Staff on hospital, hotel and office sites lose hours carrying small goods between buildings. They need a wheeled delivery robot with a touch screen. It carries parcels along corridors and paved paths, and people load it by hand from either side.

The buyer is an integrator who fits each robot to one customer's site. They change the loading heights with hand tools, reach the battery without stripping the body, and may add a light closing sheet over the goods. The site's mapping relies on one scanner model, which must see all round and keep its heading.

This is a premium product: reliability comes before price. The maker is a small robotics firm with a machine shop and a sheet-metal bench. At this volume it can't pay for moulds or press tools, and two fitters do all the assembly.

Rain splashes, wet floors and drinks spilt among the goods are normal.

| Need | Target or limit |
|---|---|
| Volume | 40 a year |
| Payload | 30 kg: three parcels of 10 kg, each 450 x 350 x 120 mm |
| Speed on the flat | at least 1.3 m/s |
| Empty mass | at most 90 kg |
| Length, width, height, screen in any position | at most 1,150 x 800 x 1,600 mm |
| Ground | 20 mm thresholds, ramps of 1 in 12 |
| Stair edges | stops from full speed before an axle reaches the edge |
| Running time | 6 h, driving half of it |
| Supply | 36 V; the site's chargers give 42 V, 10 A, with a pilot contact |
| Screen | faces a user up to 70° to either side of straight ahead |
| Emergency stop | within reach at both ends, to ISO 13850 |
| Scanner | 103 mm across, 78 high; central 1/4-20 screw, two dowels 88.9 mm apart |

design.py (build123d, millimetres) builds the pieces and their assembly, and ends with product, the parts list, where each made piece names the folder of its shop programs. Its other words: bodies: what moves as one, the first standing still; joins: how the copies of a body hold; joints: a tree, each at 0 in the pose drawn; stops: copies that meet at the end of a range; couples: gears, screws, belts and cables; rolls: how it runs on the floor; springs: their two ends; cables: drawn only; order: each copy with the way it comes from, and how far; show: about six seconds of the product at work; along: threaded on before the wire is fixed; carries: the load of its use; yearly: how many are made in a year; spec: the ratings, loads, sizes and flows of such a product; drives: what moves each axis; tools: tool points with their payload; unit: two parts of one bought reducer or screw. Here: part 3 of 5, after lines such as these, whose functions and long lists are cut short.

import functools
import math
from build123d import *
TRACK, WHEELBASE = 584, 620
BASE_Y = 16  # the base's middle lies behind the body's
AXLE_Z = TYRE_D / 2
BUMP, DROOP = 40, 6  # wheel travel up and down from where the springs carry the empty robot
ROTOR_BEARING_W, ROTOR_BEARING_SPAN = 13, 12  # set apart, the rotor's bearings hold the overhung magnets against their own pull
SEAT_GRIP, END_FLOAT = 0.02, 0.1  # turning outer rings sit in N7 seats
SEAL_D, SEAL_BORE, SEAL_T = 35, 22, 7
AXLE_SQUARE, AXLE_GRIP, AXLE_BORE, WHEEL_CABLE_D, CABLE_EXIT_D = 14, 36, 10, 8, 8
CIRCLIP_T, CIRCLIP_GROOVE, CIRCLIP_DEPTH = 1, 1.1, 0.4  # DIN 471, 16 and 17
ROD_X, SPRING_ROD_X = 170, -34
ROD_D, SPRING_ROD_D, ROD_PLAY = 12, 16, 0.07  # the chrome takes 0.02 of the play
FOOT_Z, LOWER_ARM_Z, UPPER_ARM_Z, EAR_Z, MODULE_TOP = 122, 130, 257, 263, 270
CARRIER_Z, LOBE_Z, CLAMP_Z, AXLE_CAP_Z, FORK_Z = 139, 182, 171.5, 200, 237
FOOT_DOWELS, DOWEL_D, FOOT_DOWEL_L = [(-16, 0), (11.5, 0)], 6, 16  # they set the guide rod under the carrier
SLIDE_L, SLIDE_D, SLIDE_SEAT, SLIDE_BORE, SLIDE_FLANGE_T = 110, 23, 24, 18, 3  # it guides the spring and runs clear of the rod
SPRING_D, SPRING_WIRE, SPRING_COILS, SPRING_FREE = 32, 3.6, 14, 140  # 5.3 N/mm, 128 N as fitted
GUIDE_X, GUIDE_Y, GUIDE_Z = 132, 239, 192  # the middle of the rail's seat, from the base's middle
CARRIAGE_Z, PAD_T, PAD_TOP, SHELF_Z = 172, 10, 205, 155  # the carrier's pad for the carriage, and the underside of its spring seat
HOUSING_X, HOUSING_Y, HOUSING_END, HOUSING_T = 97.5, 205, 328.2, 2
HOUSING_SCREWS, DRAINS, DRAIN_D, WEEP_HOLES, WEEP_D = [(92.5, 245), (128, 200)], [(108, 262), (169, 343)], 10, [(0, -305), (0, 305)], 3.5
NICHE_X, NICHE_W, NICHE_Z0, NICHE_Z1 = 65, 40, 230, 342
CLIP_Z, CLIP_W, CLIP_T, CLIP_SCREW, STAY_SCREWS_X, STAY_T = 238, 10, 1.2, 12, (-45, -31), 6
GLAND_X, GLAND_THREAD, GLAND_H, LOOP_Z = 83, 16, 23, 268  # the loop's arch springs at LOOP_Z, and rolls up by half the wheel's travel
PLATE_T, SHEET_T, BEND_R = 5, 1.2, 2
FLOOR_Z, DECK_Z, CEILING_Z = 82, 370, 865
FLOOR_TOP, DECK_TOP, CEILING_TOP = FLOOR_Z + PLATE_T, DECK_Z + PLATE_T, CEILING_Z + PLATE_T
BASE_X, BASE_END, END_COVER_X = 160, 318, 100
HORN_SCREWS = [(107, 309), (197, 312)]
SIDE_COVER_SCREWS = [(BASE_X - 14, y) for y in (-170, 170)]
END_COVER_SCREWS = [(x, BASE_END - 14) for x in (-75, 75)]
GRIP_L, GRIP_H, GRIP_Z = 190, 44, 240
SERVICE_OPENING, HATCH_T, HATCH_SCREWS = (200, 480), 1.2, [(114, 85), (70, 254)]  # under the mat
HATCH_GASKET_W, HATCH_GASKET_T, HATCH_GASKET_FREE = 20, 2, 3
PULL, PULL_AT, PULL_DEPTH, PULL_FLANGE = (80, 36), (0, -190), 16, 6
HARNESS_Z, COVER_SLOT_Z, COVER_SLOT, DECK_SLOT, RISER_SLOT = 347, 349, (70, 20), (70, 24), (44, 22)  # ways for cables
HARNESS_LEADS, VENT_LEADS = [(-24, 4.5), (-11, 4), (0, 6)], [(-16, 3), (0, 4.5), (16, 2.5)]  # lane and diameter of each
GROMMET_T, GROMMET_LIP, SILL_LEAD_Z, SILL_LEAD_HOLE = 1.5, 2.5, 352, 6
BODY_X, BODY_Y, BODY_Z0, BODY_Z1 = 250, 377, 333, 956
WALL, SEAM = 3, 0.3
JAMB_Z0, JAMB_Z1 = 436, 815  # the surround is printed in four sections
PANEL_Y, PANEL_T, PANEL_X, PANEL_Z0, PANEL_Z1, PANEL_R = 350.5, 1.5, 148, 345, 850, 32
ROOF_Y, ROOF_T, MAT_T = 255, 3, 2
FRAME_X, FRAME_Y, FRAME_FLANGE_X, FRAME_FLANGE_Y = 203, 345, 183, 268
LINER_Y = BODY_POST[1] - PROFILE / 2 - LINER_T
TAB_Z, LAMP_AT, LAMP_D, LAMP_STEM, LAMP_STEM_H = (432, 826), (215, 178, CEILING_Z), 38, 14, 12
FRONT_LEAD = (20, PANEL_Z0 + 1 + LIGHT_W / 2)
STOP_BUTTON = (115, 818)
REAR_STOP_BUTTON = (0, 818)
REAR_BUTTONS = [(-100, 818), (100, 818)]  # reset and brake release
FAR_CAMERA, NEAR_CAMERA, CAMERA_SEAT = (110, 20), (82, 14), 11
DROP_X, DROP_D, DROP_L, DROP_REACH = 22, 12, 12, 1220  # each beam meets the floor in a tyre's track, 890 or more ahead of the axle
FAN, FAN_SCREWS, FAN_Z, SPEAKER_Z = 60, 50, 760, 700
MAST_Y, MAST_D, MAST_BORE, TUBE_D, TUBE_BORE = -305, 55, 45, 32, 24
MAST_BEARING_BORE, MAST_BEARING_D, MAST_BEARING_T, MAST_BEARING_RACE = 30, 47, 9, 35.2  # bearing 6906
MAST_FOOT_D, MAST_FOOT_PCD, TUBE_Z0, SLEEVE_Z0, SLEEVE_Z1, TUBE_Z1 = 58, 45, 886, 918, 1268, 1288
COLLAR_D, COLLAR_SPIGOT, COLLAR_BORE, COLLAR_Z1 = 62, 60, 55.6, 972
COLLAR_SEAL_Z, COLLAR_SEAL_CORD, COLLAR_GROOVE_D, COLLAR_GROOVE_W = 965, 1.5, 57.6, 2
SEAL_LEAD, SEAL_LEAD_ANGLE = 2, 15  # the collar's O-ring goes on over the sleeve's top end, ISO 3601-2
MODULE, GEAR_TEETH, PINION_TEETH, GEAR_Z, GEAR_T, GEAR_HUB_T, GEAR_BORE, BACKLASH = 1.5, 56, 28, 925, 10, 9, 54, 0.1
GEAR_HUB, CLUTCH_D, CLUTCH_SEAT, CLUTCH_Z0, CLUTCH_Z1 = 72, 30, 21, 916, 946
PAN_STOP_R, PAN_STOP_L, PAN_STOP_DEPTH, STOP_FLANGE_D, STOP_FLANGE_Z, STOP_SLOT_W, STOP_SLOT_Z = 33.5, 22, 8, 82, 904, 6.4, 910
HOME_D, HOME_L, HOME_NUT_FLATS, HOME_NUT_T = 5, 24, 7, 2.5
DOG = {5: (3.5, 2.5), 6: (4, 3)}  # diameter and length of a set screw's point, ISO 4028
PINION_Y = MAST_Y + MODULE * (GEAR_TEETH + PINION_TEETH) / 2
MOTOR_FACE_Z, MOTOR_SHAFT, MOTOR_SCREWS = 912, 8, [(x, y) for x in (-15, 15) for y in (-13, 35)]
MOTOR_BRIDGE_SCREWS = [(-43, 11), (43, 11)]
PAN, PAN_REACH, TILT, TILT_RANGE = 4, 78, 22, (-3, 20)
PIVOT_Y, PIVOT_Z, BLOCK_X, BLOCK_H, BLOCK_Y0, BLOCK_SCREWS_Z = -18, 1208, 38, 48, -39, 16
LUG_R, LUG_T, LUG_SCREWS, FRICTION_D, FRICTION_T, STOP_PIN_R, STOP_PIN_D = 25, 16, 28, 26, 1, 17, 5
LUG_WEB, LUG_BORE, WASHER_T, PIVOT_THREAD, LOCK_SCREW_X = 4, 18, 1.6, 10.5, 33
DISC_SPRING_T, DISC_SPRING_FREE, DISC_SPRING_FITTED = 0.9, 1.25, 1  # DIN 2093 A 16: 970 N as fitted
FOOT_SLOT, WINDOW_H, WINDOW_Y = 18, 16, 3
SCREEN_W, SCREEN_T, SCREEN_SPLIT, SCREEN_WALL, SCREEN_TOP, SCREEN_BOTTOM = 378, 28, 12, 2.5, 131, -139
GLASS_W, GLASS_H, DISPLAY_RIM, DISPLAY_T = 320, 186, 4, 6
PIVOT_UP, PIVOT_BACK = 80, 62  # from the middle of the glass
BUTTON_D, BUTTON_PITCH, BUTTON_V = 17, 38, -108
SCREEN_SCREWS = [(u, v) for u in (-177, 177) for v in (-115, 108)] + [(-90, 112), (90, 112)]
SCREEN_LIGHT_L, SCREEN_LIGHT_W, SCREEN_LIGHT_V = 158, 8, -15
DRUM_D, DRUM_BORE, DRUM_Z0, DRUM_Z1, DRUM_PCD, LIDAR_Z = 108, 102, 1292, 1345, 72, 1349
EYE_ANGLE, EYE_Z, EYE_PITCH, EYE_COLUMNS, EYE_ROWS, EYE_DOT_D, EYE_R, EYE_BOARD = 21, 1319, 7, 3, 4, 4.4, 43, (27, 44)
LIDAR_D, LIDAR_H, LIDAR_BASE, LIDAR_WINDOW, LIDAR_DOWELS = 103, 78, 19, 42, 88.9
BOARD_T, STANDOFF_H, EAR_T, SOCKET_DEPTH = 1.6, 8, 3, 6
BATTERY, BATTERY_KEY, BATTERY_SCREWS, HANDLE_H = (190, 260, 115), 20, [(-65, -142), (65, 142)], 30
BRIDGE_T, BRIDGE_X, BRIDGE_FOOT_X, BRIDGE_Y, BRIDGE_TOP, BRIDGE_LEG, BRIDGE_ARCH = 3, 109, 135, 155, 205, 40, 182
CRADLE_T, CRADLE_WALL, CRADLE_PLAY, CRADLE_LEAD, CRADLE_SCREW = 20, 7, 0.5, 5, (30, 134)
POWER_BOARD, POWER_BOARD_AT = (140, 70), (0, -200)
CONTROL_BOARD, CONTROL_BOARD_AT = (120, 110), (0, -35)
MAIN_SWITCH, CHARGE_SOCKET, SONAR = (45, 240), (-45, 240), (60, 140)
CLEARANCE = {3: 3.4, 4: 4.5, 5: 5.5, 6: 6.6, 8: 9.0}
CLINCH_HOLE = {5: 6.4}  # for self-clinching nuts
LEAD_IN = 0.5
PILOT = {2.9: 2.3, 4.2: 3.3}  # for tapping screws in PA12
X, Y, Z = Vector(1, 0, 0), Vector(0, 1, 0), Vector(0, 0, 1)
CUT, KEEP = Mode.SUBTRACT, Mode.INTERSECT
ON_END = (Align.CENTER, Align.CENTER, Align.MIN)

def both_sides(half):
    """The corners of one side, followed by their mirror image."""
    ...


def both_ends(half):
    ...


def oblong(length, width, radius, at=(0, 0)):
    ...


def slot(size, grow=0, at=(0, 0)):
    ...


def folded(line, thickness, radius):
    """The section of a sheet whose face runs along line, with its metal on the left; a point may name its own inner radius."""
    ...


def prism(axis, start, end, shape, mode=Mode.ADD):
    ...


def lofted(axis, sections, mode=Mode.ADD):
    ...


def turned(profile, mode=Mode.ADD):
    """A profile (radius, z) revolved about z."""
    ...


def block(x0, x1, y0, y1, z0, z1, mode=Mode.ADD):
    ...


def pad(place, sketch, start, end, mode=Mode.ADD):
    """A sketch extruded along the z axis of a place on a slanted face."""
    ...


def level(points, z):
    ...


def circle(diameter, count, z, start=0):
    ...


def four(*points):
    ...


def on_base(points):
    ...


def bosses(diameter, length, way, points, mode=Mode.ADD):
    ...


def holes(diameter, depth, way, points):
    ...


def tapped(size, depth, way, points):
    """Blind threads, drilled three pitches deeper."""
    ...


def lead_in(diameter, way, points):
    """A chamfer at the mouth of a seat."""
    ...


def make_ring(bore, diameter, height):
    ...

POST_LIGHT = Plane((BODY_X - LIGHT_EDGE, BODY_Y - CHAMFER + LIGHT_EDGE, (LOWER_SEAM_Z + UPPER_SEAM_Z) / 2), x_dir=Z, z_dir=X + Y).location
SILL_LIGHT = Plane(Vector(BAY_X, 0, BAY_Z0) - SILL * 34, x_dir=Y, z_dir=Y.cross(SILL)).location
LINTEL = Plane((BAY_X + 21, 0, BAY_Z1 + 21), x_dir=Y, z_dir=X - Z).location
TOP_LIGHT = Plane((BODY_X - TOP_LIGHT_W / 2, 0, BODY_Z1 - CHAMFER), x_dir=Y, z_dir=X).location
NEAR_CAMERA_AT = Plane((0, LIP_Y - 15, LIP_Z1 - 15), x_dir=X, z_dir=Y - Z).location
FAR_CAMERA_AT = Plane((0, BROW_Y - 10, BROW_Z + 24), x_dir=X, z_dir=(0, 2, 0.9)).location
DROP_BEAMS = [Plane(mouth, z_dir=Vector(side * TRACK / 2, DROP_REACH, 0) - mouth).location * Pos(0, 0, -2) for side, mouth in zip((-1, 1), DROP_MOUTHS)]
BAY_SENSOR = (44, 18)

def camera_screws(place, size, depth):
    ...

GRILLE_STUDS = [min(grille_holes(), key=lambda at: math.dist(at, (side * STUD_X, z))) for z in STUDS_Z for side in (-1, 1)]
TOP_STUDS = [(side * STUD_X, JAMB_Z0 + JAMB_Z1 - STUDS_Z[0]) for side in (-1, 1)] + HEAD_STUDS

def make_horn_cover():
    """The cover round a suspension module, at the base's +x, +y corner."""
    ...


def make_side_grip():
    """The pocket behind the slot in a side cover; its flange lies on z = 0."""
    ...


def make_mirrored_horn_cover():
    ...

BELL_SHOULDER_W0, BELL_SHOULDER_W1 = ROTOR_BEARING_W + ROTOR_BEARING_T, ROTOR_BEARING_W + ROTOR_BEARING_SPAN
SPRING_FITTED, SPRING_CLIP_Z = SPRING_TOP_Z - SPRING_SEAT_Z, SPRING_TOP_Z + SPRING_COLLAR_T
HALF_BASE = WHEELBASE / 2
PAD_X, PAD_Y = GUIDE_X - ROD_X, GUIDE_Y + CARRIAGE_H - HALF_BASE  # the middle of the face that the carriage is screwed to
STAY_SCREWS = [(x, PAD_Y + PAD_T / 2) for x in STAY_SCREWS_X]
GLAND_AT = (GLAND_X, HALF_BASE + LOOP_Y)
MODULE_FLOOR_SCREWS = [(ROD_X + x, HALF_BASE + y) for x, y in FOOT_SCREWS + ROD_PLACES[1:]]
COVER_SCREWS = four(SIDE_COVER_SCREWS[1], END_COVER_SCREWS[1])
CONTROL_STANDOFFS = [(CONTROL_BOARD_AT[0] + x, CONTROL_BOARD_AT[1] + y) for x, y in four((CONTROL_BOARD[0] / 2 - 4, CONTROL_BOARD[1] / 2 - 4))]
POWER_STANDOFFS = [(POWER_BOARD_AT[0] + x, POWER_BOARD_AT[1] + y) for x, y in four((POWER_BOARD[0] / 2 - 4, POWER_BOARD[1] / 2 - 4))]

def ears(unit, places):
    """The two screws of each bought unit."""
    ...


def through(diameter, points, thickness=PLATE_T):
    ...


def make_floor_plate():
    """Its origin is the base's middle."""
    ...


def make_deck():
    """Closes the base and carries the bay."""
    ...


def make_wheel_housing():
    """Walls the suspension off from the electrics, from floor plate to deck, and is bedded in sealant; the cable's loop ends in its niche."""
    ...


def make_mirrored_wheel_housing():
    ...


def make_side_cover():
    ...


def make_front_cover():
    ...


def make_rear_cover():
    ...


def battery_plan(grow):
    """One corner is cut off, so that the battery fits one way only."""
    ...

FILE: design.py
def bay_floor(thickness, screw_hole, round_the_pull):
    with BuildPart() as floor:
        prism("z", 0, thickness, oblong(2 * FRAME_FLANGE_X - 2, 2 * FRAME_FLANGE_Y, 6))
        through(screw_hole, four(*HATCH_SCREWS), thickness)
        prism("z", 0, thickness, oblong(PULL[0] + 2 * round_the_pull, PULL[1] + 2 * round_the_pull, 4 + round_the_pull, PULL_AT), CUT)
    return floor.part


def make_hatch():
    """Lifts out with the mat, to reach battery, fuses and switchgear."""
    return bay_floor(HATCH_T, CLEARANCE[4], 0.2)


def make_mat():
    return bay_floor(MAT_T, 9, PULL_FLANGE + 0.5)


def make_hatch_gasket():
    """Self-adhesive closed-cell foam under the hatch, at its free thickness: the deck squeezes it by a third."""
    x, y = HATCH_SCREWS[0][0], HATCH_SCREWS[1][1]
    with BuildPart() as gasket:
        prism("z", 0, HATCH_GASKET_FREE, oblong(2 * x + HATCH_GASKET_W, 2 * y + HATCH_GASKET_W, 45))
        prism("z", 0, HATCH_GASKET_FREE, oblong(2 * x - HATCH_GASKET_W, 2 * y - HATCH_GASKET_W, 25), CUT)
        through(CLEARANCE[4], four(*HATCH_SCREWS), HATCH_GASKET_FREE)
    return gasket.part


def make_hatch_pull():
    """A closed cup with a lip for the fingers; its flange lies on z = 0."""
    length, width = PULL
    with BuildPart() as pull:
        prism("z", 0, 2, oblong(length + 2 * PULL_FLANGE, width + 2 * PULL_FLANGE, 4 + PULL_FLANGE))
        prism("z", -PULL_DEPTH, 0, oblong(length, width, 4))
        prism("z", 1.5 - PULL_DEPTH, 0, oblong(length - 3, width - 3, 2.5), CUT)
        prism("z", 0, 2, oblong(length - 3, width - 13, 2.5, (0, -5)), CUT)
    return pull.part


# ---------------------------------------------------------------- mast; its axis is z

MAST_SEAT = MAST_BEARING_BORE / 2 - 0.01
NOSE_R = MAST_BEARING_BORE / 2 + 1.8  # bears on a bearing's inner ring only
FOOT_SET_Z, DRUM_SET_Z, GEAR_SET_Z = TUBE_Z0 + 10, SLEEVE_Z1 + 7, GEAR_Z + GEAR_T + GEAR_HUB_T / 2
FOOT_SET_WAYS, CLUTCH_SET_Z, GEAR_SEAT = (X, -Y), CLUTCH_Z0 + 4, GEAR_BORE / 2 - 0.02
BLOCK_SCREWS = [(0, BLOCK_Y0 + 5.5, PIVOT_Z + side * BLOCK_SCREWS_Z) for side in (-1, 1)]
DRUM_FLOOR, DRUM_SCREW_Z = DRUM_Z0 + 2, DRUM_Z0 - 4
SCREEN_LEAD_D, LEAD_BUSH_BORE, LEAD_BUSH_L = 14, 11, 6


def make_mast_foot():
    """The pan's stop pin runs in the slot of its flange, and passes the home sensor in the slot's middle."""
    r, flange, top = MAST_FOOT_D / 2, STOP_FLANGE_D / 2, SLEEVE_Z0 - 2
    reach = PAN_REACH - math.degrees((STOP_SLOT_W - DOWEL_D) / 2 / PAN_STOP_R)
    with BuildPart() as foot:
        turned([(TUBE_BORE / 2, CEILING_TOP), (r - 0.5, CEILING_TOP), (r, CEILING_TOP + 0.5), (r, STOP_FLANGE_Z), (flange, STOP_FLANGE_Z), (flange, top),
                (NOSE_R, top), (NOSE_R, SLEEVE_Z0), (MAST_BEARING_BORE / 2 + 0.4, SLEEVE_Z0), (MAST_BEARING_BORE / 2, SLEEVE_Z0 - 0.4),
                (MAST_BEARING_BORE / 2, TUBE_Z0 - 1), (TUBE_BORE / 2, TUBE_Z0 - 1)])
        block(-r, r, -FOOT_SLOT / 2, FOOT_SLOT / 2, CEILING_TOP, TUBE_Z0 - 3, CUT)  # the cables leave to both sides
        with BuildSketch(Plane.XY.offset(STOP_SLOT_Z)):
            SlotArc(CenterArc((0, 0), PAN_STOP_R, 90 - reach, 2 * reach), STOP_SLOT_W)
        extrude(amount=top - STOP_SLOT_Z, mode=CUT)
        holes(HOME_D, STOP_SLOT_Z - STOP_FLANGE_Z, Z, [(0, PAN_STOP_R, STOP_FLANGE_Z)])  # M5 x 0.5
        tapped(6, 13, Z, circle(MAST_FOOT_PCD, 4, CEILING_TOP, 45))
        for way in FOOT_SET_WAYS:
            holes(6, r, way, [(0, 0, FOOT_SET_Z)])
    return foot.part


def make_mast_tube():
    """Stands still inside the sleeve and carries drum and lidar."""
    low, high, r = SLEEVE_Z0 + MAST_BEARING_T, SLEEVE_Z1 - MAST_BEARING_T, TUBE_D / 2
    with BuildPart() as tube:
        turned([(TUBE_BORE / 2, TUBE_Z0), (MAST_SEAT - 0.5, TUBE_Z0), (MAST_SEAT, TUBE_Z0 + 0.5), (MAST_SEAT, low), (r, low), (r, high), (MAST_SEAT, high),
                (MAST_SEAT, TUBE_Z1 - 0.5), (MAST_SEAT - 0.5, TUBE_Z1), (TUBE_BORE / 2, TUBE_Z1)])
        block(-r, r, -r, WINDOW_Y, PIVOT_Z - WINDOW_H / 2, PIVOT_Z + WINDOW_H / 2, CUT)  # the screen's cable swings in this window
        for way in FOOT_SET_WAYS:  # the set screws' points clock it in the foot, and the drum on it
            holes(DOG[6][0], r, way, [(0, 0, FOOT_SET_Z)])
        holes(DOG[5][0], r, Y, [(0, 0, DRUM_SET_Z)])
    return tube.part


def make_mast_sleeve():
    r, seat, low, high = MAST_D / 2, (MAST_BEARING_D - SEAT_GRIP) / 2, SLEEVE_Z0 + MAST_BEARING_T, SLEEVE_Z1 - MAST_BEARING_T
    hub, shoulder, tip = GEAR_SEAT, GEAR_Z + GEAR_T + GEAR_HUB_T, r - SEAL_LEAD * math.tan(math.radians(SEAL_LEAD_ANGLE))
    with BuildPart() as sleeve:
        turned([(seat + 0.5, SLEEVE_Z0), (hub - 0.5, SLEEVE_Z0), (hub, SLEEVE_Z0 + 0.5), (hub, shoulder), (r, shoulder), (r, SLEEVE_Z1 - SEAL_LEAD),
                (tip, SLEEVE_Z1), (seat + 0.5, SLEEVE_Z1), (seat, SLEEVE_Z1 - 0.5), (seat, high), (MAST_BORE / 2, high), (MAST_BORE / 2, low), (seat, low),
                (seat, SLEEVE_Z0 + 0.5)])
        holes(SCREEN_LEAD_D, r, -Y, [(0, 0, PIVOT_Z)])
        holes(DOG[5][0], r, X, [(0, 0, GEAR_SET_Z)])  # for the point of the gear's set screw
        holes(5, r, -Y, [(0, 0, z) for _, _, z in BLOCK_SCREWS])
    return sleeve.part


def make_mast_collar():
    bore, spigot, r = COLLAR_BORE / 2, COLLAR_SPIGOT / 2, COLLAR_D / 2
    with BuildPart() as collar:
        turned([(bore, BODY_Z1 - WALL), (spigot, BODY_Z1 - WALL), (spigot, BODY_Z1), (r, BODY_Z1), (r, COLLAR_Z1 - 1.5), (r - 1.5, COLLAR_Z1),
                (bore, COLLAR_Z1)])
        holes(COLLAR_GROOVE_D, COLLAR_GROOVE_W, Z, [(0, 0, COLLAR_SEAL_Z - COLLAR_GROOVE_W / 2)])  # for an O-ring 55 x 1.5
    return collar.part

def gear_teeth(count):
    """Involute teeth of 20 degrees, one centred on +x."""
    pitch, pressure = MODULE * count / 2, math.radians(20)
    base, root, tip = pitch * math.cos(pressure), pitch - 1.25 * MODULE, pitch + MODULE

    def flank(r):
        roll = math.acos(min(base / r, 1))
        return math.pi / 2 / count - BACKLASH / 2 / pitch + math.tan(pressure) - pressure - math.tan(roll) + roll
    radii = [root + (tip - root) * k / 5 for k in range(6)]
    with BuildSketch() as teeth:
        with BuildLine():
            for k in range(count):
                def point(r, side, tooth=k):
                    a = 2 * math.pi * tooth / count + side * flank(r)
                    return r * math.cos(a), r * math.sin(a)
                Spline([point(r, -1) for r in radii])
                Line(point(tip, -1), point(tip, 1))
                Spline([point(r, 1) for r in radii[::-1]])
                Line(point(root, 1), point(root, -1, k + 1))
        make_face()
    return teeth.sketch


def make_pan_gear():
    with BuildPart() as wheel:
        prism("z", GEAR_Z, GEAR_Z + GEAR_T, gear_teeth(GEAR_TEETH))
        bosses(GEAR_HUB, GEAR_HUB_T, Z, [(0, 0, GEAR_Z + GEAR_T)])
        holes(GEAR_BORE, GEAR_T + GEAR_HUB_T, Z, [(0, 0, GEAR_Z)])
        lead_in(GEAR_BORE, -Z, [(0, 0, GEAR_Z + GEAR_T + GEAR_HUB_T)])
        holes(5, GEAR_HUB / 2, X, [(0, 0, GEAR_SET_Z)])
        holes(DOWEL_D, PAN_STOP_DEPTH, Z, [(0, PAN_STOP_R, GEAR_Z)])
    return wheel.part


def make_pinion():
    """It lies between the linings of the slip clutch."""
    with BuildPart() as wheel:
        prism("z", GEAR_Z, GEAR_Z + GEAR_T, gear_teeth(PINION_TEETH))
        holes(CLUTCH_SEAT, GEAR_T, Z, [(0, 0, GEAR_Z)])
        lead_in(CLUTCH_SEAT, Z, [(0, 0, GEAR_Z)])
    return wheel.part


def make_clutch_hub():
    """With its lower lining."""
    bore, seat = MOTOR_SHAFT / 2, CLUTCH_SEAT / 2 - 0.03
    with BuildPart() as hub:
        turned([(bore, CLUTCH_Z0), (CLUTCH_D / 2, CLUTCH_Z0), (CLUTCH_D / 2, GEAR_Z), (seat, GEAR_Z), (seat, GEAR_Z + GEAR_T - 0.5), (10, GEAR_Z + GEAR_T - 0.5),
                (10, CLUTCH_Z1), (bore, CLUTCH_Z1)])
        holes(4, CLUTCH_D / 2, X, [(0, 0, CLUTCH_SET_Z)])
    return hub.part


def make_clutch_nut():
    """With the upper lining, thrust washer and disc spring that it presses on the pinion."""
    with BuildPart() as nut:
        bosses(CLUTCH_D, 5, Z, [(0, 0, GEAR_Z + GEAR_T)])
        with BuildSketch(Plane.XY.offset(GEAR_Z + GEAR_T + 5)):
            RegularPolygon(12.5, 6, major_radius=False)
        extrude(amount=5)
        holes(20, 10, Z, [(0, 0, GEAR_Z + GEAR_T)])
    return nut.part


def make_home_sensor():
    """Its face is z = 0."""
    with BuildPart() as sensor:
        bosses(HOME_D, HOME_L, -Z, [(0, 0, 0)])
    return sensor.part


def make_sensor_nut():
    """Locks the home sensor at its gap."""
    with BuildPart() as nut:
        prism("z", -HOME_NUT_T, 0, hexagon(HOME_NUT_FLATS))
        holes(HOME_D, HOME_NUT_T, -Z, [(0, 0, 0)])
    return nut.part


def make_motor_bridge():
    """The pan motor hangs under it, with its shaft on the z axis."""
    with BuildPart() as bridge:
        half = [(MOTOR_BRIDGE_SCREWS[1][0] + 8, CEILING_TOP), (27, CEILING_TOP), (27, MOTOR_FACE_Z)]
        prism("y", -20, 42, folded(both_sides(half)[::-1], BRIDGE_T, BRIDGE_T))
        holes(CLEARANCE[4], BRIDGE_T, Z, level(MOTOR_SCREWS, MOTOR_FACE_Z) + level(MOTOR_BRIDGE_SCREWS, CEILING_TOP))
        holes(14, BRIDGE_T, Z, [(0, 0, MOTOR_FACE_Z)])
    return bridge.part


def make_pan_motor():
    with BuildPart() as motor:
        prism("z", MOTOR_FACE_Z - 33, MOTOR_FACE_Z, oblong(40, 58, 3, (0, 11)))
        bosses(13, 1, Z, [(0, 0, MOTOR_FACE_Z)])
        bosses(31.5, 66, Y, [(0, 40, MOTOR_FACE_Z - 16.5)])
        holes(MOTOR_SHAFT + 0.1, 21, -Z, [(0, 0, MOTOR_FACE_Z + 1)])
        holes(4, 7, -Z, level(MOTOR_SCREWS, MOTOR_FACE_Z))
    return motor.part


def make_pan_motor_shaft():
    top = MOTOR_FACE_Z + 26
    with BuildPart() as shaft:
        bosses(MOTOR_SHAFT - 0.02, top - MOTOR_FACE_Z + 20, -Z, [(0, 0, top)])
        chamfer(shaft.edges().filter_by(GeomType.CIRCLE), LEAD_IN)
        block(MOTOR_SHAFT / 2 - 1, MOTOR_SHAFT, -4, 4, top - 22, top, CUT)
    return shaft.part


def make_tilt_block():
    """A saddle on the front of the sleeve, with a cheek for each lug."""
    with BuildPart() as saddle:
        prism("z", PIVOT_Z - BLOCK_H / 2, PIVOT_Z + BLOCK_H / 2, both_sides([(BLOCK_X, BLOCK_Y0, 2), (BLOCK_X, 0)]))
        holes(MAST_D, BLOCK_H, Z, [(0, 0, PIVOT_Z - BLOCK_H / 2)])
        holes(CLEARANCE[5], 10, Y, BLOCK_SCREWS)
        holes(9, 6, -Y, BLOCK_SCREWS)
        holes(SCREEN_LEAD_D, 20, Y, [(0, BLOCK_Y0, PIVOT_Z)])
        for side in (-1, 1):
            tapped(8, PIVOT_THREAD, X * -side, [(side * BLOCK_X, PIVOT_Y, PIVOT_Z)])
            holes(STOP_PIN_D, 9, X * -side, [(side * BLOCK_X, PIVOT_Y, PIVOT_Z + STOP_PIN_R)])
            holes(5, -PIVOT_Y, -Y, [(side * LOCK_SCREW_X, 0, PIVOT_Z)])  # a set screw locks the pivot screw
    return saddle.part


LUG_REACH = PIVOT_BACK - SCREEN_T


def make_tilt_lug():
    """The pivot is the z axis and the inner face z = 0; +y points to the screen."""
    with BuildPart() as lug:
        with BuildSketch():
            Circle(LUG_R)
            Rectangle(2 * LUG_R, LUG_REACH, align=(Align.CENTER, Align.MIN))
        extrude(amount=LUG_T)
        holes(8.2, LUG_T, Z, [(0, 0, 0)])
        holes(LUG_BORE, LUG_T - LUG_WEB, -Z, [(0, 0, LUG_T)])
        with BuildSketch():  # the stop pin runs in one of these, as the lug is the left or the right one
            first, sweep = TILT - TILT_RANGE[1], TILT_RANGE[1] - TILT_RANGE[0]
            for start in (first, 180 - first - sweep):
                SlotArc(CenterArc((0, 0), STOP_PIN_R, start, sweep), STOP_PIN_D + 0.1)
        extrude(amount=4, mode=CUT)
        tapped(5, 10, -Y, [(side * LUG_SCREWS / 2, LUG_REACH, LUG_T / 2) for side in (-1, 1)])
    return lug.part


def make_pivot_cap():
    """A soft plug with two ribs, at its free size."""
    r = LUG_BORE / 2
    ribs = [corner for z in (-1.5, -3) for corner in ((r - 0.1, z), (r + 0.25, z), (r - 0.1, z - 1))]
    with BuildPart() as cap:
        turned([(0, 0), (r - 0.1, 0), *ribs, (r - 1.4, -4), (r - 1.4, -1.2), (0, -1.2)])
    return cap.part


# ---------------------------------------------------------------- screen; x across, y up, the front is z = 0

LUG_SCREWS_AT = [(side * (BLOCK_X + FRICTION_T + LUG_T / 2), PIVOT_UP + way * LUG_SCREWS / 2) for side in (-1, 1) for way in (-1, 1)]
BUTTONS_AT = [((k - 2) * BUTTON_PITCH, BUTTON_V) for k in range(5)]
SCREEN_LIGHTS = [Plane((side * (SCREEN_W / 2 - 1.5), SCREEN_LIGHT_V, 3 + SCREEN_LIGHT_W / 2 - SCREEN_T), x_dir=Y, z_dir=X * side).location for side in (-1, 1)]
DISPLAY_BACK = -SCREEN_WALL - DISPLAY_T


@functools.cache
def screen_shell():
    def section(inset):
        top, bottom, back = SCREEN_TOP - inset, SCREEN_BOTTOM + inset, inset - SCREEN_T
        return [(bottom + 13 - 0.6 * inset, -inset, 3), (bottom, -SCREEN_SPLIT - 1, 12 - inset), (bottom + 7 - 0.4 * inset, back, 10 - inset),
                (top, back, 13.5 - inset), (top, -inset, 13.5 - inset)]
    with BuildPart() as shell:
        prism("x", -SCREEN_W / 2, SCREEN_W / 2, section(0))
        chamfer(shell.faces().filter_by(Axis.X).edges(), 1.2)
        prism("x", 3.5 - SCREEN_W / 2, SCREEN_W / 2 - 3.5, section(SCREEN_WALL), CUT)
    return shell.part


def make_screen_bezel():
    with BuildPart() as bezel:
        add(screen_shell())
        block(-SCREEN_W, SCREEN_W, -SCREEN_W, SCREEN_W, -SCREEN_SPLIT + 0.1, 1, KEEP)
        bosses(BUTTON_D + 3, 3.5, -Z, level(BUTTONS_AT, -1))  # the buttons' shoulders
        prism("z", DISPLAY_BACK, -1, oblong(GLASS_W + 2 * DISPLAY_RIM + 4, GLASS_H + 2 * DISPLAY_RIM + 4, 3))  # the display's seat
        prism("z", DISPLAY_BACK, -SCREEN_WALL, oblong(GLASS_W + 2 * DISPLAY_RIM + 0.6, GLASS_H + 2 * DISPLAY_RIM + 0.6, 1), CUT)
        lofted("z", [(-SCREEN_WALL, both_sides(both_ends([(GLASS_W / 2, GLASS_H / 2, 3)]))),
                     (0, both_sides(both_ends([(GLASS_W / 2 + 1.2, GLASS_H / 2 + 1.2, 4.2)])))], mode=CUT)
        holes(BUTTON_D + 0.4, SCREEN_WALL, -Z, level(BUTTONS_AT, 0))
        holes(BUTTON_D - 3.6, SCREEN_SPLIT, -Z, level(BUTTONS_AT, 0))
        bosses(8, SCREEN_SPLIT + 1, -Z, level(SCREEN_SCREWS, -2))
        holes(PILOT[2.9], 11, Z, level(SCREEN_SCREWS, -SCREEN_SPLIT - 3))
    return bezel.part


def make_screen_back():
    with BuildPart() as back:
        add(screen_shell())
        block(-SCREEN_W, SCREEN_W, -SCREEN_W, SCREEN_W, -SCREEN_T - 1, -SCREEN_SPLIT - 0.1, KEEP)
        for u in (-GLASS_W / 2 + 10, -BLOCK_X - LUG_T - 8, BLOCK_X + LUG_T + 8, GLASS_W / 2 - 10):  # ribs that press the display
            block(u - 1.25, u + 1.25, -GLASS_H / 2, GLASS_H / 2, 1 - SCREEN_T, DISPLAY_BACK)
        block(-BLOCK_X - LUG_T - 8, BLOCK_X + LUG_T + 8, PIVOT_UP - LUG_R, PIVOT_UP + LUG_R, 1 - SCREEN_T, 5 - SCREEN_T)
        holes(CLEARANCE[5], 5, Z, level(LUG_SCREWS_AT, -SCREEN_T))
        prism("z", -SCREEN_T, 5 - SCREEN_T, oblong(SCREEN_LEAD_D, 30, SCREEN_LEAD_D, (0, PIVOT_UP - 4)), CUT)
        bosses(10, SCREEN_T - SCREEN_SPLIT - 4.5, -Z, level(SCREEN_SCREWS, -SCREEN_SPLIT - 3))
        holes(3.2, SCREEN_T, -Z, level(SCREEN_SCREWS, -SCREEN_SPLIT))
        holes(6.4, SCREEN_T, -Z, level(SCREEN_SCREWS, -SCREEN_SPLIT - 6))
        for place in SCREEN_LIGHTS:
            pad(place, oblong(SCREEN_LIGHT_L + 0.6, SCREEN_LIGHT_W + 0.6, 1), 0, 2, CUT)
            pad(place, oblong(4, 4, 1.9), -3, 0, CUT)
    return back.part


def make_display():
    with BuildPart() as display:
        prism("z", DISPLAY_BACK, -SCREEN_WALL, oblong(GLASS_W + 2 * DISPLAY_RIM, GLASS_H + 2 * DISPLAY_RIM, 1))
        block(-50, 50, -60, 10, DISPLAY_BACK - 10, DISPLAY_BACK)  # its controller
        block(-7, 7, 4, 10, DISPLAY_BACK - 8, DISPLAY_BACK - 2, CUT)
    return display.part


def make_button():
    with BuildPart() as button:
        turned([(0, -1.2), (BUTTON_D / 2 - 3, -1.2), (BUTTON_D / 2 - 1, -0.2), (BUTTON_D / 2, -0.2), (BUTTON_D / 2, -SCREEN_WALL),
                (BUTTON_D / 2 - 2, -SCREEN_WALL), (BUTTON_D / 2 - 2, -11), (0, -11)])
    return button.part


def make_screen_light():
    with BuildPart() as light:
        prism("z", 0, 2.2, oblong(SCREEN_LIGHT_L, SCREEN_LIGHT_W, 1))
    return light.part


# ---------------------------------------------------------------- eye drum and lidar

EYES = [Rot(0, 0, side * EYE_ANGLE) * Plane((0, -EYE_R, EYE_Z), x_dir=X, z_dir=-Y).location for side in (-1, 1)]
EYE_GRID = [((column - (EYE_COLUMNS - 1) / 2) * EYE_PITCH, (row - (EYE_ROWS - 1) / 2) * EYE_PITCH) for row in range(EYE_ROWS) for column in range(EYE_COLUMNS)]
EYE_LENS, LED_ROOM = (21, 27), 1.5
CORE_D, DRUM_CEILING = DRUM_BORE - 1.6, DRUM_Z1 - 2
LIDAR_LEAD = (-18, 14)


def make_drum_base():
    r, neck = DRUM_D / 2, MAST_D / 2 + 0.5
    with BuildPart() as base:
        turned([(MAST_BEARING_BORE / 2 + 0.4, SLEEVE_Z1), (NOSE_R, SLEEVE_Z1), (NOSE_R, SLEEVE_Z1 + 1), (neck, SLEEVE_Z1 + 1), (neck, SLEEVE_Z1 + 13),
                (r - 4, DRUM_Z0 - 7), (r, DRUM_Z0 - 3), (r, DRUM_Z0), (DRUM_BORE / 2 - 0.1, DRUM_Z0), (DRUM_BORE / 2 - 0.1, DRUM_FLOOR),
                (TUBE_BORE / 2, DRUM_FLOOR), (TUBE_BORE / 2, TUBE_Z1 + 1), (MAST_BEARING_BORE / 2, TUBE_Z1 + 1), (MAST_BEARING_BORE / 2, SLEEVE_Z1 + 0.4)])
        holes(CLEARANCE[4], 6, Z, circle(DRUM_PCD, 3, DRUM_SCREW_Z, 90))
        holes(8, 10, -Z, circle(DRUM_PCD, 3, DRUM_SCREW_Z, 90))
        holes(5, neck, Y, [(0, 0, DRUM_SET_Z)])
    return base.part


def make_drum_top():
    r = DRUM_D / 2
    with BuildPart() as top:
        turned([(3.4, DRUM_CEILING), (DRUM_BORE / 2 - 0.1, DRUM_CEILING), (DRUM_BORE / 2 - 0.1, DRUM_Z1), (r, DRUM_Z1), (r, LIDAR_Z - 1.5), (r - 1.5, LIDAR_Z),
                (3.4, LIDAR_Z)])
        holes(4, LIDAR_Z - DRUM_CEILING, Z, circle(DRUM_PCD, 3, DRUM_CEILING, 90))
        holes(4, LIDAR_Z - DRUM_CEILING, Z, circle(LIDAR_DOWELS, 2, DRUM_CEILING))  # the lidar's dowels and 1/4-20 screw
        holes(12, LIDAR_Z - DRUM_CEILING, Z, level([LIDAR_LEAD], DRUM_CEILING))
    return top.part


def make_drum_window():
    return make_ring(DRUM_BORE, DRUM_D, DRUM_Z1 - DRUM_Z0 - 0.5)


def make_drum_core():
    """The black mask behind the window: it spaces base and top, and holds the eyes."""
    height = DRUM_CEILING - DRUM_FLOOR
    with BuildPart() as core:
        bosses(CORE_D, height, Z, [(0, 0, DRUM_FLOOR)])
        prism("z", DRUM_FLOOR, DRUM_CEILING,
              [(-27, -26), (0, -37), (27, -26), (27, -10, 4), (46, -4, 2), (28, 38, 4), (7, 30, 4), (-7, 30, 4), (-28, 38, 4), (-46, -4, 2),
            (-27, -10, 4)], CUT)
        holes(CLEARANCE[4], height, Z, circle(DRUM_PCD, 3, DRUM_FLOOR, 90))
        for place in EYES:
            pad(place, oblong(EYE_BOARD[0] - 4, height + 2, 0.5), -14, -BOARD_T, CUT)
            pad(place * Pos(0, 5, 0), oblong(EYE_BOARD[0] + 0.4, EYE_BOARD[1] + 10, 0.5), -BOARD_T - 0.2, 0.2, CUT)  # the board slides in from above
            pad(place, oblong(EYE_LENS[0] + 0.6, EYE_LENS[1] + 0.6, 1), 0, LED_ROOM + 1.2, CUT)
            pad(place * Pos(0, 15, 0), oblong(EYE_LENS[0] + 0.6, 30, 1), 0, LED_ROOM, CUT)
            with Locations(*[place * Pos(u, v, 0) for u, v in EYE_GRID]):
                Cylinder(EYE_DOT_D / 2 + 0.15, 10, align=ON_END, mode=CUT)
    return core.part


def make_eye_lens():
    """Light pipes that carry an eye's dots through the mask."""
    with BuildPart() as lens:
        prism("z", LED_ROOM, LED_ROOM + 1.2, oblong(*EYE_LENS, 1))
        bosses(EYE_DOT_D, CORE_D / 2 - EYE_R - LED_ROOM - 0.6, Z, level(EYE_GRID, LED_ROOM))
    return lens.part


def make_lidar_base():
    with BuildPart() as base:
        turned([(0, 0), (LIDAR_D / 2, 0, 1), (LIDAR_D / 2, LIDAR_BASE, 0.6), (0, LIDAR_BASE)])
        holes(6.35, 9, Z, [(0, 0, 0)])
        holes(4.05, 6, Z, circle(LIDAR_DOWELS, 2, 0))
        holes(10, 6, Z, level([LIDAR_LEAD], 0))
    return base.part


def make_lidar_lid():
    with BuildPart() as lid:
        turned([(0, LIDAR_BASE + LIDAR_WINDOW), (LIDAR_D / 2, LIDAR_BASE + LIDAR_WINDOW, 0.6), (LIDAR_D / 2, LIDAR_H, 3), (0, LIDAR_H)])
    return lid.part


def make_lidar_rotor():
    with BuildPart() as rotor:
        Cylinder(LIDAR_D / 2 - 6, LIDAR_WINDOW - 0.2, align=ON_END)
        block(-LIDAR_D, LIDAR_D, -LIDAR_D, -34, 4, LIDAR_WINDOW - 4, CUT)
    return rotor.part


# ---------------------------------------------------------------- boards and bought units

def make_board(size, mounting=True):
    with BuildPart() as board:
        prism("z", 0, BOARD_T, oblong(*size, 1))
        if mounting:
            through(3.2, four((size[0] / 2 - 4, size[1] / 2 - 4)), BOARD_T)
    return board.part


def make_power_board():
    return make_board(POWER_BOARD)


def make_control_board():
    return make_board(CONTROL_BOARD)


def make_eye_board():
    return make_board(EYE_BOARD, mounting=False)


def socket_places(unit):
    """A row of keyed sockets along the top of a unit."""
    length, _, _, count = unit
    return [((k - (count - 1) / 2) * (length - 6) / count, 0) for k in range(count)]


def make_unit(unit, fins=0):
    """A bought housing with two ears."""
    length, width, height, _ = unit
    with BuildPart() as housing:
        prism("z", 0, height, oblong(length, width, 3))
        prism("z", 0, EAR_T, oblong(length + 22, min(width, 24), 3))
        through(CLEARANCE[4], ears(unit, [(0, 0)]), EAR_T)
        with BuildSketch(Plane.XY.offset(height)):
            with Locations(*socket_places(unit)):
                Rectangle(9, 12)
            for k in range(fins):
                with GridLocations(0, width - 10 - 14 * k, 1, 2):
                    Rectangle(length, 3)
        extrude(amount=-SOCKET_DEPTH, mode=CUT)
    return housing.part


def make_battery():
    top = BATTERY[2]
    with BuildPart() as battery:
        prism("z", 0, top, battery_plan(0))
        for x, y in BATTERY_SCREWS:  # its ears lie on the cradle
            prism("z", CRADLE_T, CRADLE_T + 4, oblong(24, 36, 8, (x, y - math.copysign(9, y))))
        holes(CLEARANCE[5], 4, Z, level(BATTERY_SCREWS, CRADLE_T))
        prism("x", -9, 9, both_sides([(62, top), (62, top + HANDLE_H, 12)]))  # its handle
        prism("x", -9, 9, both_sides([(52, top), (52, top + HANDLE_H - 7, 6)]), CUT)
        block(-30, 30, BATTERY[1] / 2 - 8, BATTERY[1] / 2, top - 36, top - 20, CUT)  # its plug
    return battery.part


def make_camera(size):
    with BuildPart() as camera:
        prism("z", -CAMERA_SEAT, -2, oblong(*size, size[1]))
        prism("z", -CAMERA_SEAT - 2, -CAMERA_SEAT, oblong(size[0] + 22, size[1], 3))
        prism("z", -CAMERA_SEAT - 13, -CAMERA_SEAT, oblong(*size, 3))
        holes(3.2, 2, -Z, [place.position for place in camera_screws(Pos(), size, CAMERA_SEAT)])
        holes(size[1] - 6, 0.8, -Z, [(k * size[0] / 3.2, 0, -2) for k in (-1, 0, 1)])  # lenses
    return camera.part


def make_stop_button():
    with BuildPart() as body:
        turned([(0, 0), (7, 0), (7, 11), (13, 11, 1), (13, 0), (8, 0), (8, -24), (0, -24)])
    return body.part


def make_stop_head():
    with BuildPart() as head:
        turned([(0, 4), (6.9, 4), (6.9, 15), (20, 15, 1), (20, 27, 3), (0, 28.5)])
    return head.part


def make_panel_nut(thread):
    with BuildPart() as nut:
        with BuildSketch():
            RegularPolygon(thread / 2 + 2.5, 6, major_radius=False)
            Circle(thread / 2, mode=CUT)
        extrude(amount=4)
    return nut.part


def make_main_switch():
    with BuildPart() as switch:
        turned([(0, 8), (19, 8, 2), (19, 0), (11, 0), (11, -40), (0, -40)])
        prism("z", 8, 22, oblong(8, 34, 3))
    return switch.part


def make_charge_socket():
    """Its contacts are sleeves, 3 below the insulator's face."""
    with BuildPart() as socket:
        turned([(9, 6), (14, 6, 1), (14, 0), (11, 0), (11, -24), (0, -24), (0, -2), (9, -2)])
        holes(2.6, 14, -Z, circle(10, 4, -2))
    return socket.part


def make_socket_cap():
    """A soft plug, at its free size."""
    with BuildPart() as cap:
        turned([(0, 9), (14, 9, 1), (14, 6), (9.5, 6), (9.5, 2.5), (8.5, 1), (7, 1), (7, 6), (0, 6)])
    return cap.part


def make_panel_button():
    with BuildPart() as button:
        turned([(0, 2.3), (6, 2.3), (6, 2), (8.2, 2), (9, 1.2), (9, 0), (8, 0), (8, -15), (7, -15), (7, -26), (0, -26)])
    return button.part


def make_sonar():
    with BuildPart() as sonar:
        turned([(0, 2), (11, 2, 1), (11, 0), (9, 0), (9, -18), (0, -18)])
    return sonar.part


def make_drop_sensor():
    """Its window is z = 0."""
    with BuildPart() as sensor:
        turned([(0, -0.4), (4, -0.4), (4, 0), (DROP_D / 2, 0, 0.5), (DROP_D / 2, -DROP_L), (0, -DROP_L)])
    return sensor.part


def make_bay_lamp():
    with BuildPart() as lamp:
        turned([(0, -7), (LAMP_D / 2, -7, 4), (LAMP_D / 2, 0), (LAMP_STEM / 2, 0), (LAMP_STEM / 2, LAMP_STEM_H), (0, LAMP_STEM_H)])
    return lamp.part


def make_bay_sensor():
    """It lies in the bevel, and its window looks straight down across the opening."""
    with BuildPart() as sensor:
        prism("z", 0, 1.5, oblong(BAY_SENSOR[0] + 8, BAY_SENSOR[1] + 8, 5))
        prism("z", -9, 0, oblong(BAY_SENSOR[0] - 0.4, BAY_SENSOR[1] - 0.4, 3))
        pad(Plane((0, 4, -3), x_dir=X, z_dir=Z - Y).location, oblong(BAY_SENSOR[0] - 8, 9, 2), 0, 14, CUT)
    return sensor.part


def make_fan():
    with BuildPart() as fan:
        prism("z", 0, 15, oblong(FAN, FAN, 4))
        holes(FAN - 3, 15, Z, [(0, 0, 0)])
        bosses(24, 13, Z, [(0, 0, 2)])
        with Locations((0, 0, 13)):
            with PolarLocations(FAN / 3, 4):
                Box(FAN / 3, 2.5, 2, align=ON_END)
        for r in range(6, FAN // 2 - 3, 6):  # finger guard
            turned([(r, 0), (r + 1.5, 0), (r + 1.5, 1.5), (r, 1.5)])
        with PolarLocations(FAN / 4 + 1, 4):
            Box(FAN / 2 - 4, 1.5, 1.5, align=ON_END)
        through(3.4, four((FAN_SCREWS / 2, FAN_SCREWS / 2)), 15)
    return fan.part


def make_speaker():
    with BuildPart() as speaker:
        turned([(0, 9), (12, 9), (28, 0), (33, 0), (33, 3), (18, 14), (18, 24), (0, 24)])
    return speaker.part


def make_antenna():
    with BuildPart() as antenna:
        prism("z", 0, 22, oblong(40, 60, 8))
    return antenna.part


# ---------------------------------------------------------------- standard parts

def make_screw(standard, size, length):
    """Origin: the middle of the face that bears on the work; the shank points to -z."""
    r, lead = size / 2, min(0.12 * size, 0.6)
    shank = [(0, -length), (r - lead, -length), (r, lead - length)]
    if standard == "ISO4762":
        head, top = {3: 5.5, 4: 7, 5: 8.5, 6: 10, 8: 13}[size] / 2, size
        profile = shank + [(r, 0), (head, 0), (head, 0.9 * top), (0.9 * head, top), (0, top)]
    elif standard == "ISO7380":
        head, top = {3: 5.7, 4: 7.6, 5: 9.5, 6: 10.5, 6.35: 11.1, 8: 14}[size] / 2, 0.55 * size
        profile = shank + [(r, 0), (head, 0), (head, 0.15 * top), (0.85 * head, 0.55 * top), (0.45 * head, top), (0, top)]
    elif standard == "ISO10642":
        head, top = 1.12 * size, 0
        profile = shank + [(r, r - head), (head, 0), (0, 0)]
    elif standard == "ISO4026":
        top, profile = 0, shank + [(r, 0), (0, 0)]
    else:
        head, top = 0.95 * size, 0.83 * size
        profile = [(0, -length), (0.1 * size, -length), (r, 0.8 * size - length), (r, 0), (head, 0), (head, 0.58 * top), (0.65 * head, top), (0, top)]
    with BuildPart() as screw:
        turned(profile)
        with BuildSketch(Plane.XY.offset(top)):
            RegularPolygon((0.4 if standard == "ISO4762" else 0.25 if standard == "ISO4026" else 0.31) * size, 6, major_radius=False)
        extrude(amount=-0.4 * size, mode=CUT)
    return screw.part


def make_dog_screw(size, length):
    """ISO 4028. Origin: the shoulder behind the point, which looks to -z."""
    (point, reach), r = DOG[size], size / 2
    with BuildPart() as screw:
        turned([(0, -reach), (point / 2 - 0.3, -reach), (point / 2 - 0.02, 0.3 - reach), (point / 2 - 0.02, 0), (r, 0), (r, length - reach), (0, length - reach)])
        with BuildSketch(Plane.XY.offset(length - reach)):
            RegularPolygon(0.25 * size, 6, major_radius=False)
        extrude(amount=-0.5 * size, mode=CUT)
    return screw.part


def make_stud():
    """A flush self-clinching stud M3; z = 0 is the panel's far face."""
    with BuildPart() as stud:
        turned([(0, 0), (1.5, 0), (1.5, 9.6), (1.15, 10), (0, 10)])
    return stud.part


def make_lock_nut():
    with BuildPart() as nut:
        with BuildSketch():
            RegularPolygon(2.75, 6, major_radius=False)
        extrude(amount=2.4)
        turned([(0, 2.4), (2.6, 2.4), (2.2, 4), (0, 4)])
        Hole(1.5)
    return nut.part


def make_circlip(shaft):
    """DIN 471, as it sits in its groove."""
    inner, width, lug, gap = shaft / 2 - CIRCLIP_DEPTH, 2.2, 3.7, 3.3
    with BuildPart() as clip:
        with BuildSketch():
            with Locations((0, 0.2 * width)):
                Circle(inner + 0.8 * width)
            with Locations((0, -inner)):
                Rectangle(3 * gap, 2 * lug)
            Circle(inner + lug, mode=KEEP)
            Circle(inner, mode=CUT)
            Rectangle(gap, shaft, align=(Align.CENTER, Align.MAX), mode=CUT)
            with Locations((-gap, -inner - 1.4), (gap, -inner - 1.4)):
                Circle(0.85, mode=CUT)
        extrude(amount=CIRCLIP_T)
    return clip.part


def make_clinch_nut(size):
    r, shank, body = size / 2, CLINCH_HOLE[size] / 2, 8.7 / 2
    with BuildPart() as nut:
        turned([(r, -0.9), (shank, -0.9), (shank, 0), (body, 0), (body, 2), (r, 2)])
    return nut.part


def make_insert():
    with BuildPart() as insert:
        turned([(2, 0), (2.5, 0), (2.5, -6), (2, -6)])
    return insert.part


def make_standoff():
    with BuildPart() as standoff:
        with BuildSketch():
            RegularPolygon(2.75, 6, major_radius=False)
        extrude(amount=STANDOFF_H)
        bosses(3, PLATE_T, -Z, [(0, 0, 0)])
        holes(3, 6, -Z, [(0, 0, STANDOFF_H)])
    return standoff.part


def make_dowel(diameter, length):
    with BuildPart() as dowel:
        Cylinder(diameter / 2, length, align=ON_END)
        chamfer(dowel.edges().filter_by(GeomType.CIRCLE), 0.3)
    return dowel.part


def make_inner_ring(bore, shoulder, width):
    return make_ring(bore, shoulder, width)


def make_outer_ring(shoulder, diameter, width):
    """With its balls and seals, which lie 0.3 back from the faces."""
    r, lip = diameter / 2, (2 * diameter + shoulder) / 6
    half = [(shoulder / 2 + 0.1, width / 2 - 0.3), (lip, width / 2 - 0.3), (lip, width / 2), (r - 0.3, width / 2), (r, width / 2 - 0.3)]
    with BuildPart() as ring:
        turned([(u, v + width / 2) for u, v in both_ends(half)])
    return ring.part


def make_shaft_seal():
    r, seat = SEAL_BORE / 2, SEAL_D / 2 + 0.1
    with BuildPart() as seal:
        turned([(r + 1.5, 0), (seat - 0.5, 0), (seat, 0.7), (seat, SEAL_T - 0.7), (seat - 0.5, SEAL_T), (seat - 1.8, SEAL_T), (seat - 1.8, 2), (r + 2.2, 2),
                (r + 2.5, SEAL_T - 1), (r + 1.6, SEAL_T - 0.4), (r, SEAL_T - 2), (r + 1.4, 2)])
    return seal.part


def make_spring():
    return make_ring(SPRING_D - 2 * SPRING_WIRE, SPRING_D, SPRING_FITTED)


def make_grommet(size, panel):
    """Lines a slot in a panel that lies on z = 0."""
    with BuildPart() as grommet:
        prism("z", -GROMMET_T, panel + GROMMET_T, slot(size))
        for z in (-GROMMET_T, panel):
            prism("z", z, z + GROMMET_T, slot(size, GROMMET_LIP))
        prism("z", -GROMMET_T, panel + GROMMET_T, slot(size, -GROMMET_T), CUT)
    return grommet.part


def make_cover_grommet():
    """Its membrane closes round each lead, and is slit to take them; the slits are left out."""
    leads = [(lane, HARNESS_Z, diameter) for lane, diameter in HARNESS_LEADS] + [(*FRONT_LEAD, 2)]
    with BuildPart() as grommet:
        add(make_grommet(COVER_SLOT, SHEET_T))
        prism("z", 0, SHEET_T, slot(COVER_SLOT, -1))
        for x, z, diameter in leads:
            through(diameter, [(-x, z - COVER_SLOT_Z)], SHEET_T)
    return grommet.part


def make_lead_grommet():
    """Lines a round hole in a side cover, which lies on z = 0."""
    bore, r, lip = SILL_LEAD_HOLE / 2 - 1, SILL_LEAD_HOLE / 2, SILL_LEAD_HOLE / 2 + GROMMET_T
    with BuildPart() as grommet:
        turned([(bore, -GROMMET_T), (lip, -GROMMET_T), (lip, 0), (r, 0), (r, SHEET_T), (lip, SHEET_T), (lip, SHEET_T + GROMMET_T), (bore, SHEET_T + GROMMET_T)])
    return grommet.part


def hexagon(across_flats):
    with BuildSketch() as sketch:
        RegularPolygon(across_flats / 2, 6, major_radius=False)
    return sketch.sketch


def make_cable_gland():
    """With its sealing ring and its dome nut, drawn tight on the cable; the wall's face is z = 0."""
    r = GLAND_THREAD / 2
    with BuildPart() as gland:
        turned([(0, -7), (r - 0.7, -7), (r, -6.3), (r, 0), (9.5, 0), (9.5, 1), (r, 1), (r, 14), (9, 14), (9, GLAND_H, 4), (0, GLAND_H)])
        for z0, z1 in ((1, 5.5), (6.5, 15)):
            prism("z", z0, z1, hexagon(19))
        Hole(WHEEL_CABLE_D / 2)
    return gland.part


def make_gland_nut():
    with BuildPart() as nut:
        prism("z", 0, 5, hexagon(22))
        Hole(GLAND_THREAD / 2)
    return nut.part


def make_cable_clip():
    """A P-clip, drawn closed: it lies on z = 0, and the cable runs along y."""
    r = WHEEL_CABLE_D / 2
    with BuildPart() as clip:
        bosses(2 * (r + CLIP_T), CLIP_W, Y, [(0, -CLIP_W / 2, r + CLIP_T)])
        block(0, CLIP_SCREW + 5, -CLIP_W / 2, CLIP_W / 2, 0, 2 * CLIP_T)
        holes(2 * r, CLIP_W, Y, [(0, -CLIP_W / 2, r + CLIP_T)])
        holes(4.4, 2 * CLIP_T, Z, [(CLIP_SCREW, 0, 0)])
    return clip.part


def make_rebound_stop():
    return make_ring(SPRING_ROD_D + 0.5, SLIDE_SEAT, CARRIER_Z - DROOP - LOWER_ARM_Z)


def make_disc_spring():
    """As the pivot screw has flattened it."""
    with BuildPart() as disc:
        turned([(8, 0), (8, DISC_SPRING_T), (4.1, DISC_SPRING_FITTED), (4.1, DISC_SPRING_FITTED - DISC_SPRING_T)])
    return disc.part


def make_friction_washer():
    return make_ring(8.4, FRICTION_D, FRICTION_T)


# ---------------------------------------------------------------- places

def repeated(place, ends=(-1, 1)):
    """A place at the +x, +y corner, and its mirror images."""
    plane = Plane(place)
    return [Plane(*[Vector(side * v.X, end * v.Y, v.Z) for v in (plane.origin, plane.x_dir, plane.z_dir)]).location for end in ends for side in (-1, 1)]


def each(frames, places):
    return [frame * place for frame in frames for place in places]


def up(points, z):
    return [Pos(x, y, z) for x, y in points]


def down(points, z):
    return [Pos(x, y, z) * OVER for x, y in points]


def stacked(*heights):
    return [Pos(0, 0, z) for z in heights]


HALF_TURN, OVER = Rot(0, 0, 180), Rot(180, 0, 0)
ENDS = [HALF_TURN, Pos()]  # front, rear
UPSIDE_DOWN = Pos(0, 0, JAMB_Z0 + JAMB_Z1) * Rot(0, 180, 0)
CORNERS = each(ENDS, [Pos(), UPSIDE_DOWN])
BASE = Pos(0, BASE_Y, 0)
BASE_ENDS = each([BASE], ENDS)
MODULES = [Pos(x, y, 0) * Rot(0, 0, 180 * (x < 0)) for x, y in on_base(four((ROD_X, HALF_BASE)))]
WHEELS = each(MODULES, [Pos(TRACK / 2 - ROD_X, 0, AXLE_Z) * Rot(0, 90, 0)])
ROTOR_BEARINGS = each(WHEELS, stacked(ROTOR_BEARING_W, BELL_SHOULDER_W1))
SPRING_RODS = each(MODULES, [Pos(SPRING_ROD_X, 0, 0)])
HANDS = (1, -1, -1, 1)  # the second and third corners take the mirrored pieces

PLAIN_MODULES, MIRRORED_MODULES = [[module for module, its in zip(MODULES, HANDS) if its == hand] for hand in (1, -1)]
GUIDES = [Pos(x, y, 0) * Rot(0, 0, 180 * (y < 0)) for x, y in on_base(four((GUIDE_X, GUIDE_Y)))]
STAY_SEATS = [module * Pos(x, hand * y, PAD_TOP + STAY_T) for module, hand in zip(MODULES, HANDS) for x, y in STAY_SCREWS]
CLIPS = [module * Plane((0, hand * PAD_Y, CLIP_Z), x_dir=-X, z_dir=Y * hand).location for module, hand in zip(MODULES, HANDS)]
GLANDS = up(on_base(four(GLAND_AT)), NICHE_Z0 + HOUSING_T)
FRONT_PANEL, REAR_PANEL = each(ENDS, [Plane((0, PANEL_Y, 0), x_dir=-X, z_dir=Y).location])
STOPS = [FRONT_PANEL * Pos(-STOP_BUTTON[0], STOP_BUTTON[1], PANEL_T), REAR_PANEL * Pos(*REAR_STOP_BUTTON, PANEL_T)]
REAR_COVER = BASE * Plane((0, BASE_END, 0), x_dir=-X, z_dir=Y).location
SWITCH_PLACES = [REAR_COVER * Pos(-x, z, 0) for x, z in (MAIN_SWITCH, CHARGE_SOCKET)]
SONAR_PLACES = [REAR_COVER * Pos(side * SONAR[0], SONAR[1], 0) for side in (-1, 1)]
LINERS = each(ENDS, [Plane((0, LINER_Y, 0), x_dir=X, z_dir=-Y).location])
NEAR_CAMERAS, FAR_CAMERA_PLACE = each(ENDS, [NEAR_CAMERA_AT]), HALF_TURN * FAR_CAMERA_AT
POST_LIGHTS = [place * Rot(0, 0, turn) for place, turn in zip(repeated(POST_LIGHT), (0, 180, 180, 0))]
TOP_LIGHTS, SILL_LIGHTS, LINTELS = repeated(TOP_LIGHT, [1]), repeated(SILL_LIGHT, [1]), each(ENDS, [LINTEL])
DROP_SENSORS = each(ENDS, DROP_BEAMS)
STUDS = each([FRONT_PANEL], down(GRILLE_STUDS + TOP_STUDS, PANEL_T))
BUTTON_PLACES = each([REAR_PANEL], up(REAR_BUTTONS, PANEL_T))
HATCH_Z = DECK_TOP + HATCH_GASKET_T
MAST, MOTOR = Pos(0, MAST_Y, 0), Pos(0, PINION_Y, 0)
PANNED = MAST * Rot(0, 0, PAN)
PINION = MOTOR * Rot(0, 0, 180 / PINION_TEETH - PAN * GEAR_TEETH / PINION_TEETH)
PIVOT = PANNED * Pos(0, PIVOT_Y, PIVOT_Z)
SCREEN = PIVOT * Rot(90 - TILT, 0, 0) * Pos(0, -PIVOT_UP, PIVOT_BACK)
LUGS = [SCREEN * Plane((side * (BLOCK_X + FRICTION_T), PIVOT_UP, -PIVOT_BACK), x_dir=Y * side, z_dir=X * side).location for side in (-1, 1)]
LIDAR = MAST * Pos(0, 0, LIDAR_Z)
BOARD_STANDOFFS = up(on_base(POWER_STANDOFFS), FLOOR_TOP) + up(CONTROL_STANDOFFS, CEILING_TOP)

if __name__ == "__main__":
    button_head, cap_head, flat_head, set_screw, tapping = [functools.partial(make_screw, standard) for standard in ("ISO7380", "ISO4762", "ISO10642", "ISO4026", "TAPPING")]
    assembly = Compound(children=[
        BASE * Pos(0, 0, FLOOR_Z) * make_floor_plate(),  # Floor plate-1
        *(down(on_base(four(*MODULE_FLOOR_SCREWS)), FLOOR_Z) * button_head(6, 16)),  # Floor screw
        *(BASE_ENDS * make_side_cover()),  # Side cover
        *(each(BASE_ENDS, [Plane((BASE_X - SHEET_T, 0, GRIP_Z), x_dir=Y, z_dir=X).location]) * make_side_grip()),  # Side grip
        *(each(BASE_ENDS, [Plane((BASE_X, 0, SILL_LEAD_Z), x_dir=Y, z_dir=-X).location]) * make_lead_grommet()),  # Side grommet
        BASE_ENDS[0] * make_front_cover(),  # Front cover-1
        BASE_ENDS[1] * make_rear_cover(),  # Rear cover-1
        *(each(BASE_ENDS, up(SIDE_COVER_SCREWS + END_COVER_SCREWS, FLOOR_TOP + SHEET_T)) * make_clinch_nut(5)),  # Lower clinch nut
        *(each(BASE_ENDS, down(SIDE_COVER_SCREWS + END_COVER_SCREWS, DECK_Z - SHEET_T)) * make_clinch_nut(5)),  # Upper clinch nut
        *(down(on_base(COVER_SCREWS), FLOOR_Z) * button_head(5, 10)),  # Lower cover screw
        *(up(on_base(COVER_SCREWS), DECK_TOP) * flat_head(5, 10)),  # Upper cover screw
        *(BASE_ENDS * make_horn_cover()),  # Horn cover
        *(BASE_ENDS * make_mirrored_horn_cover()),  # Mirrored horn cover
        *(down(on_base(four(*HORN_SCREWS)), FLOOR_Z) * tapping(4.2, 16)),  # Lower horn screw
        *(up(on_base(four(HORN_SCREWS[0])), DECK_TOP) * tapping(4.2, 16)),  # Upper horn screw
        *(BASE_ENDS * make_wheel_housing()),  # Wheel housing
        *(BASE_ENDS * make_mirrored_wheel_housing()),  # Mirrored wheel housing
        *(down(on_base(four(*HOUSING_SCREWS)), FLOOR_Z) * tapping(4.2, 16)),  # Housing screw
        *(GLANDS * make_cable_gland()),  # Cable gland
        *(each(GLANDS, [Pos(0, 0, -HOUSING_T) * OVER]) * make_gland_nut()),  # Gland nut
        Pos(0, 0, DECK_Z) * make_deck(),  # Deck-1
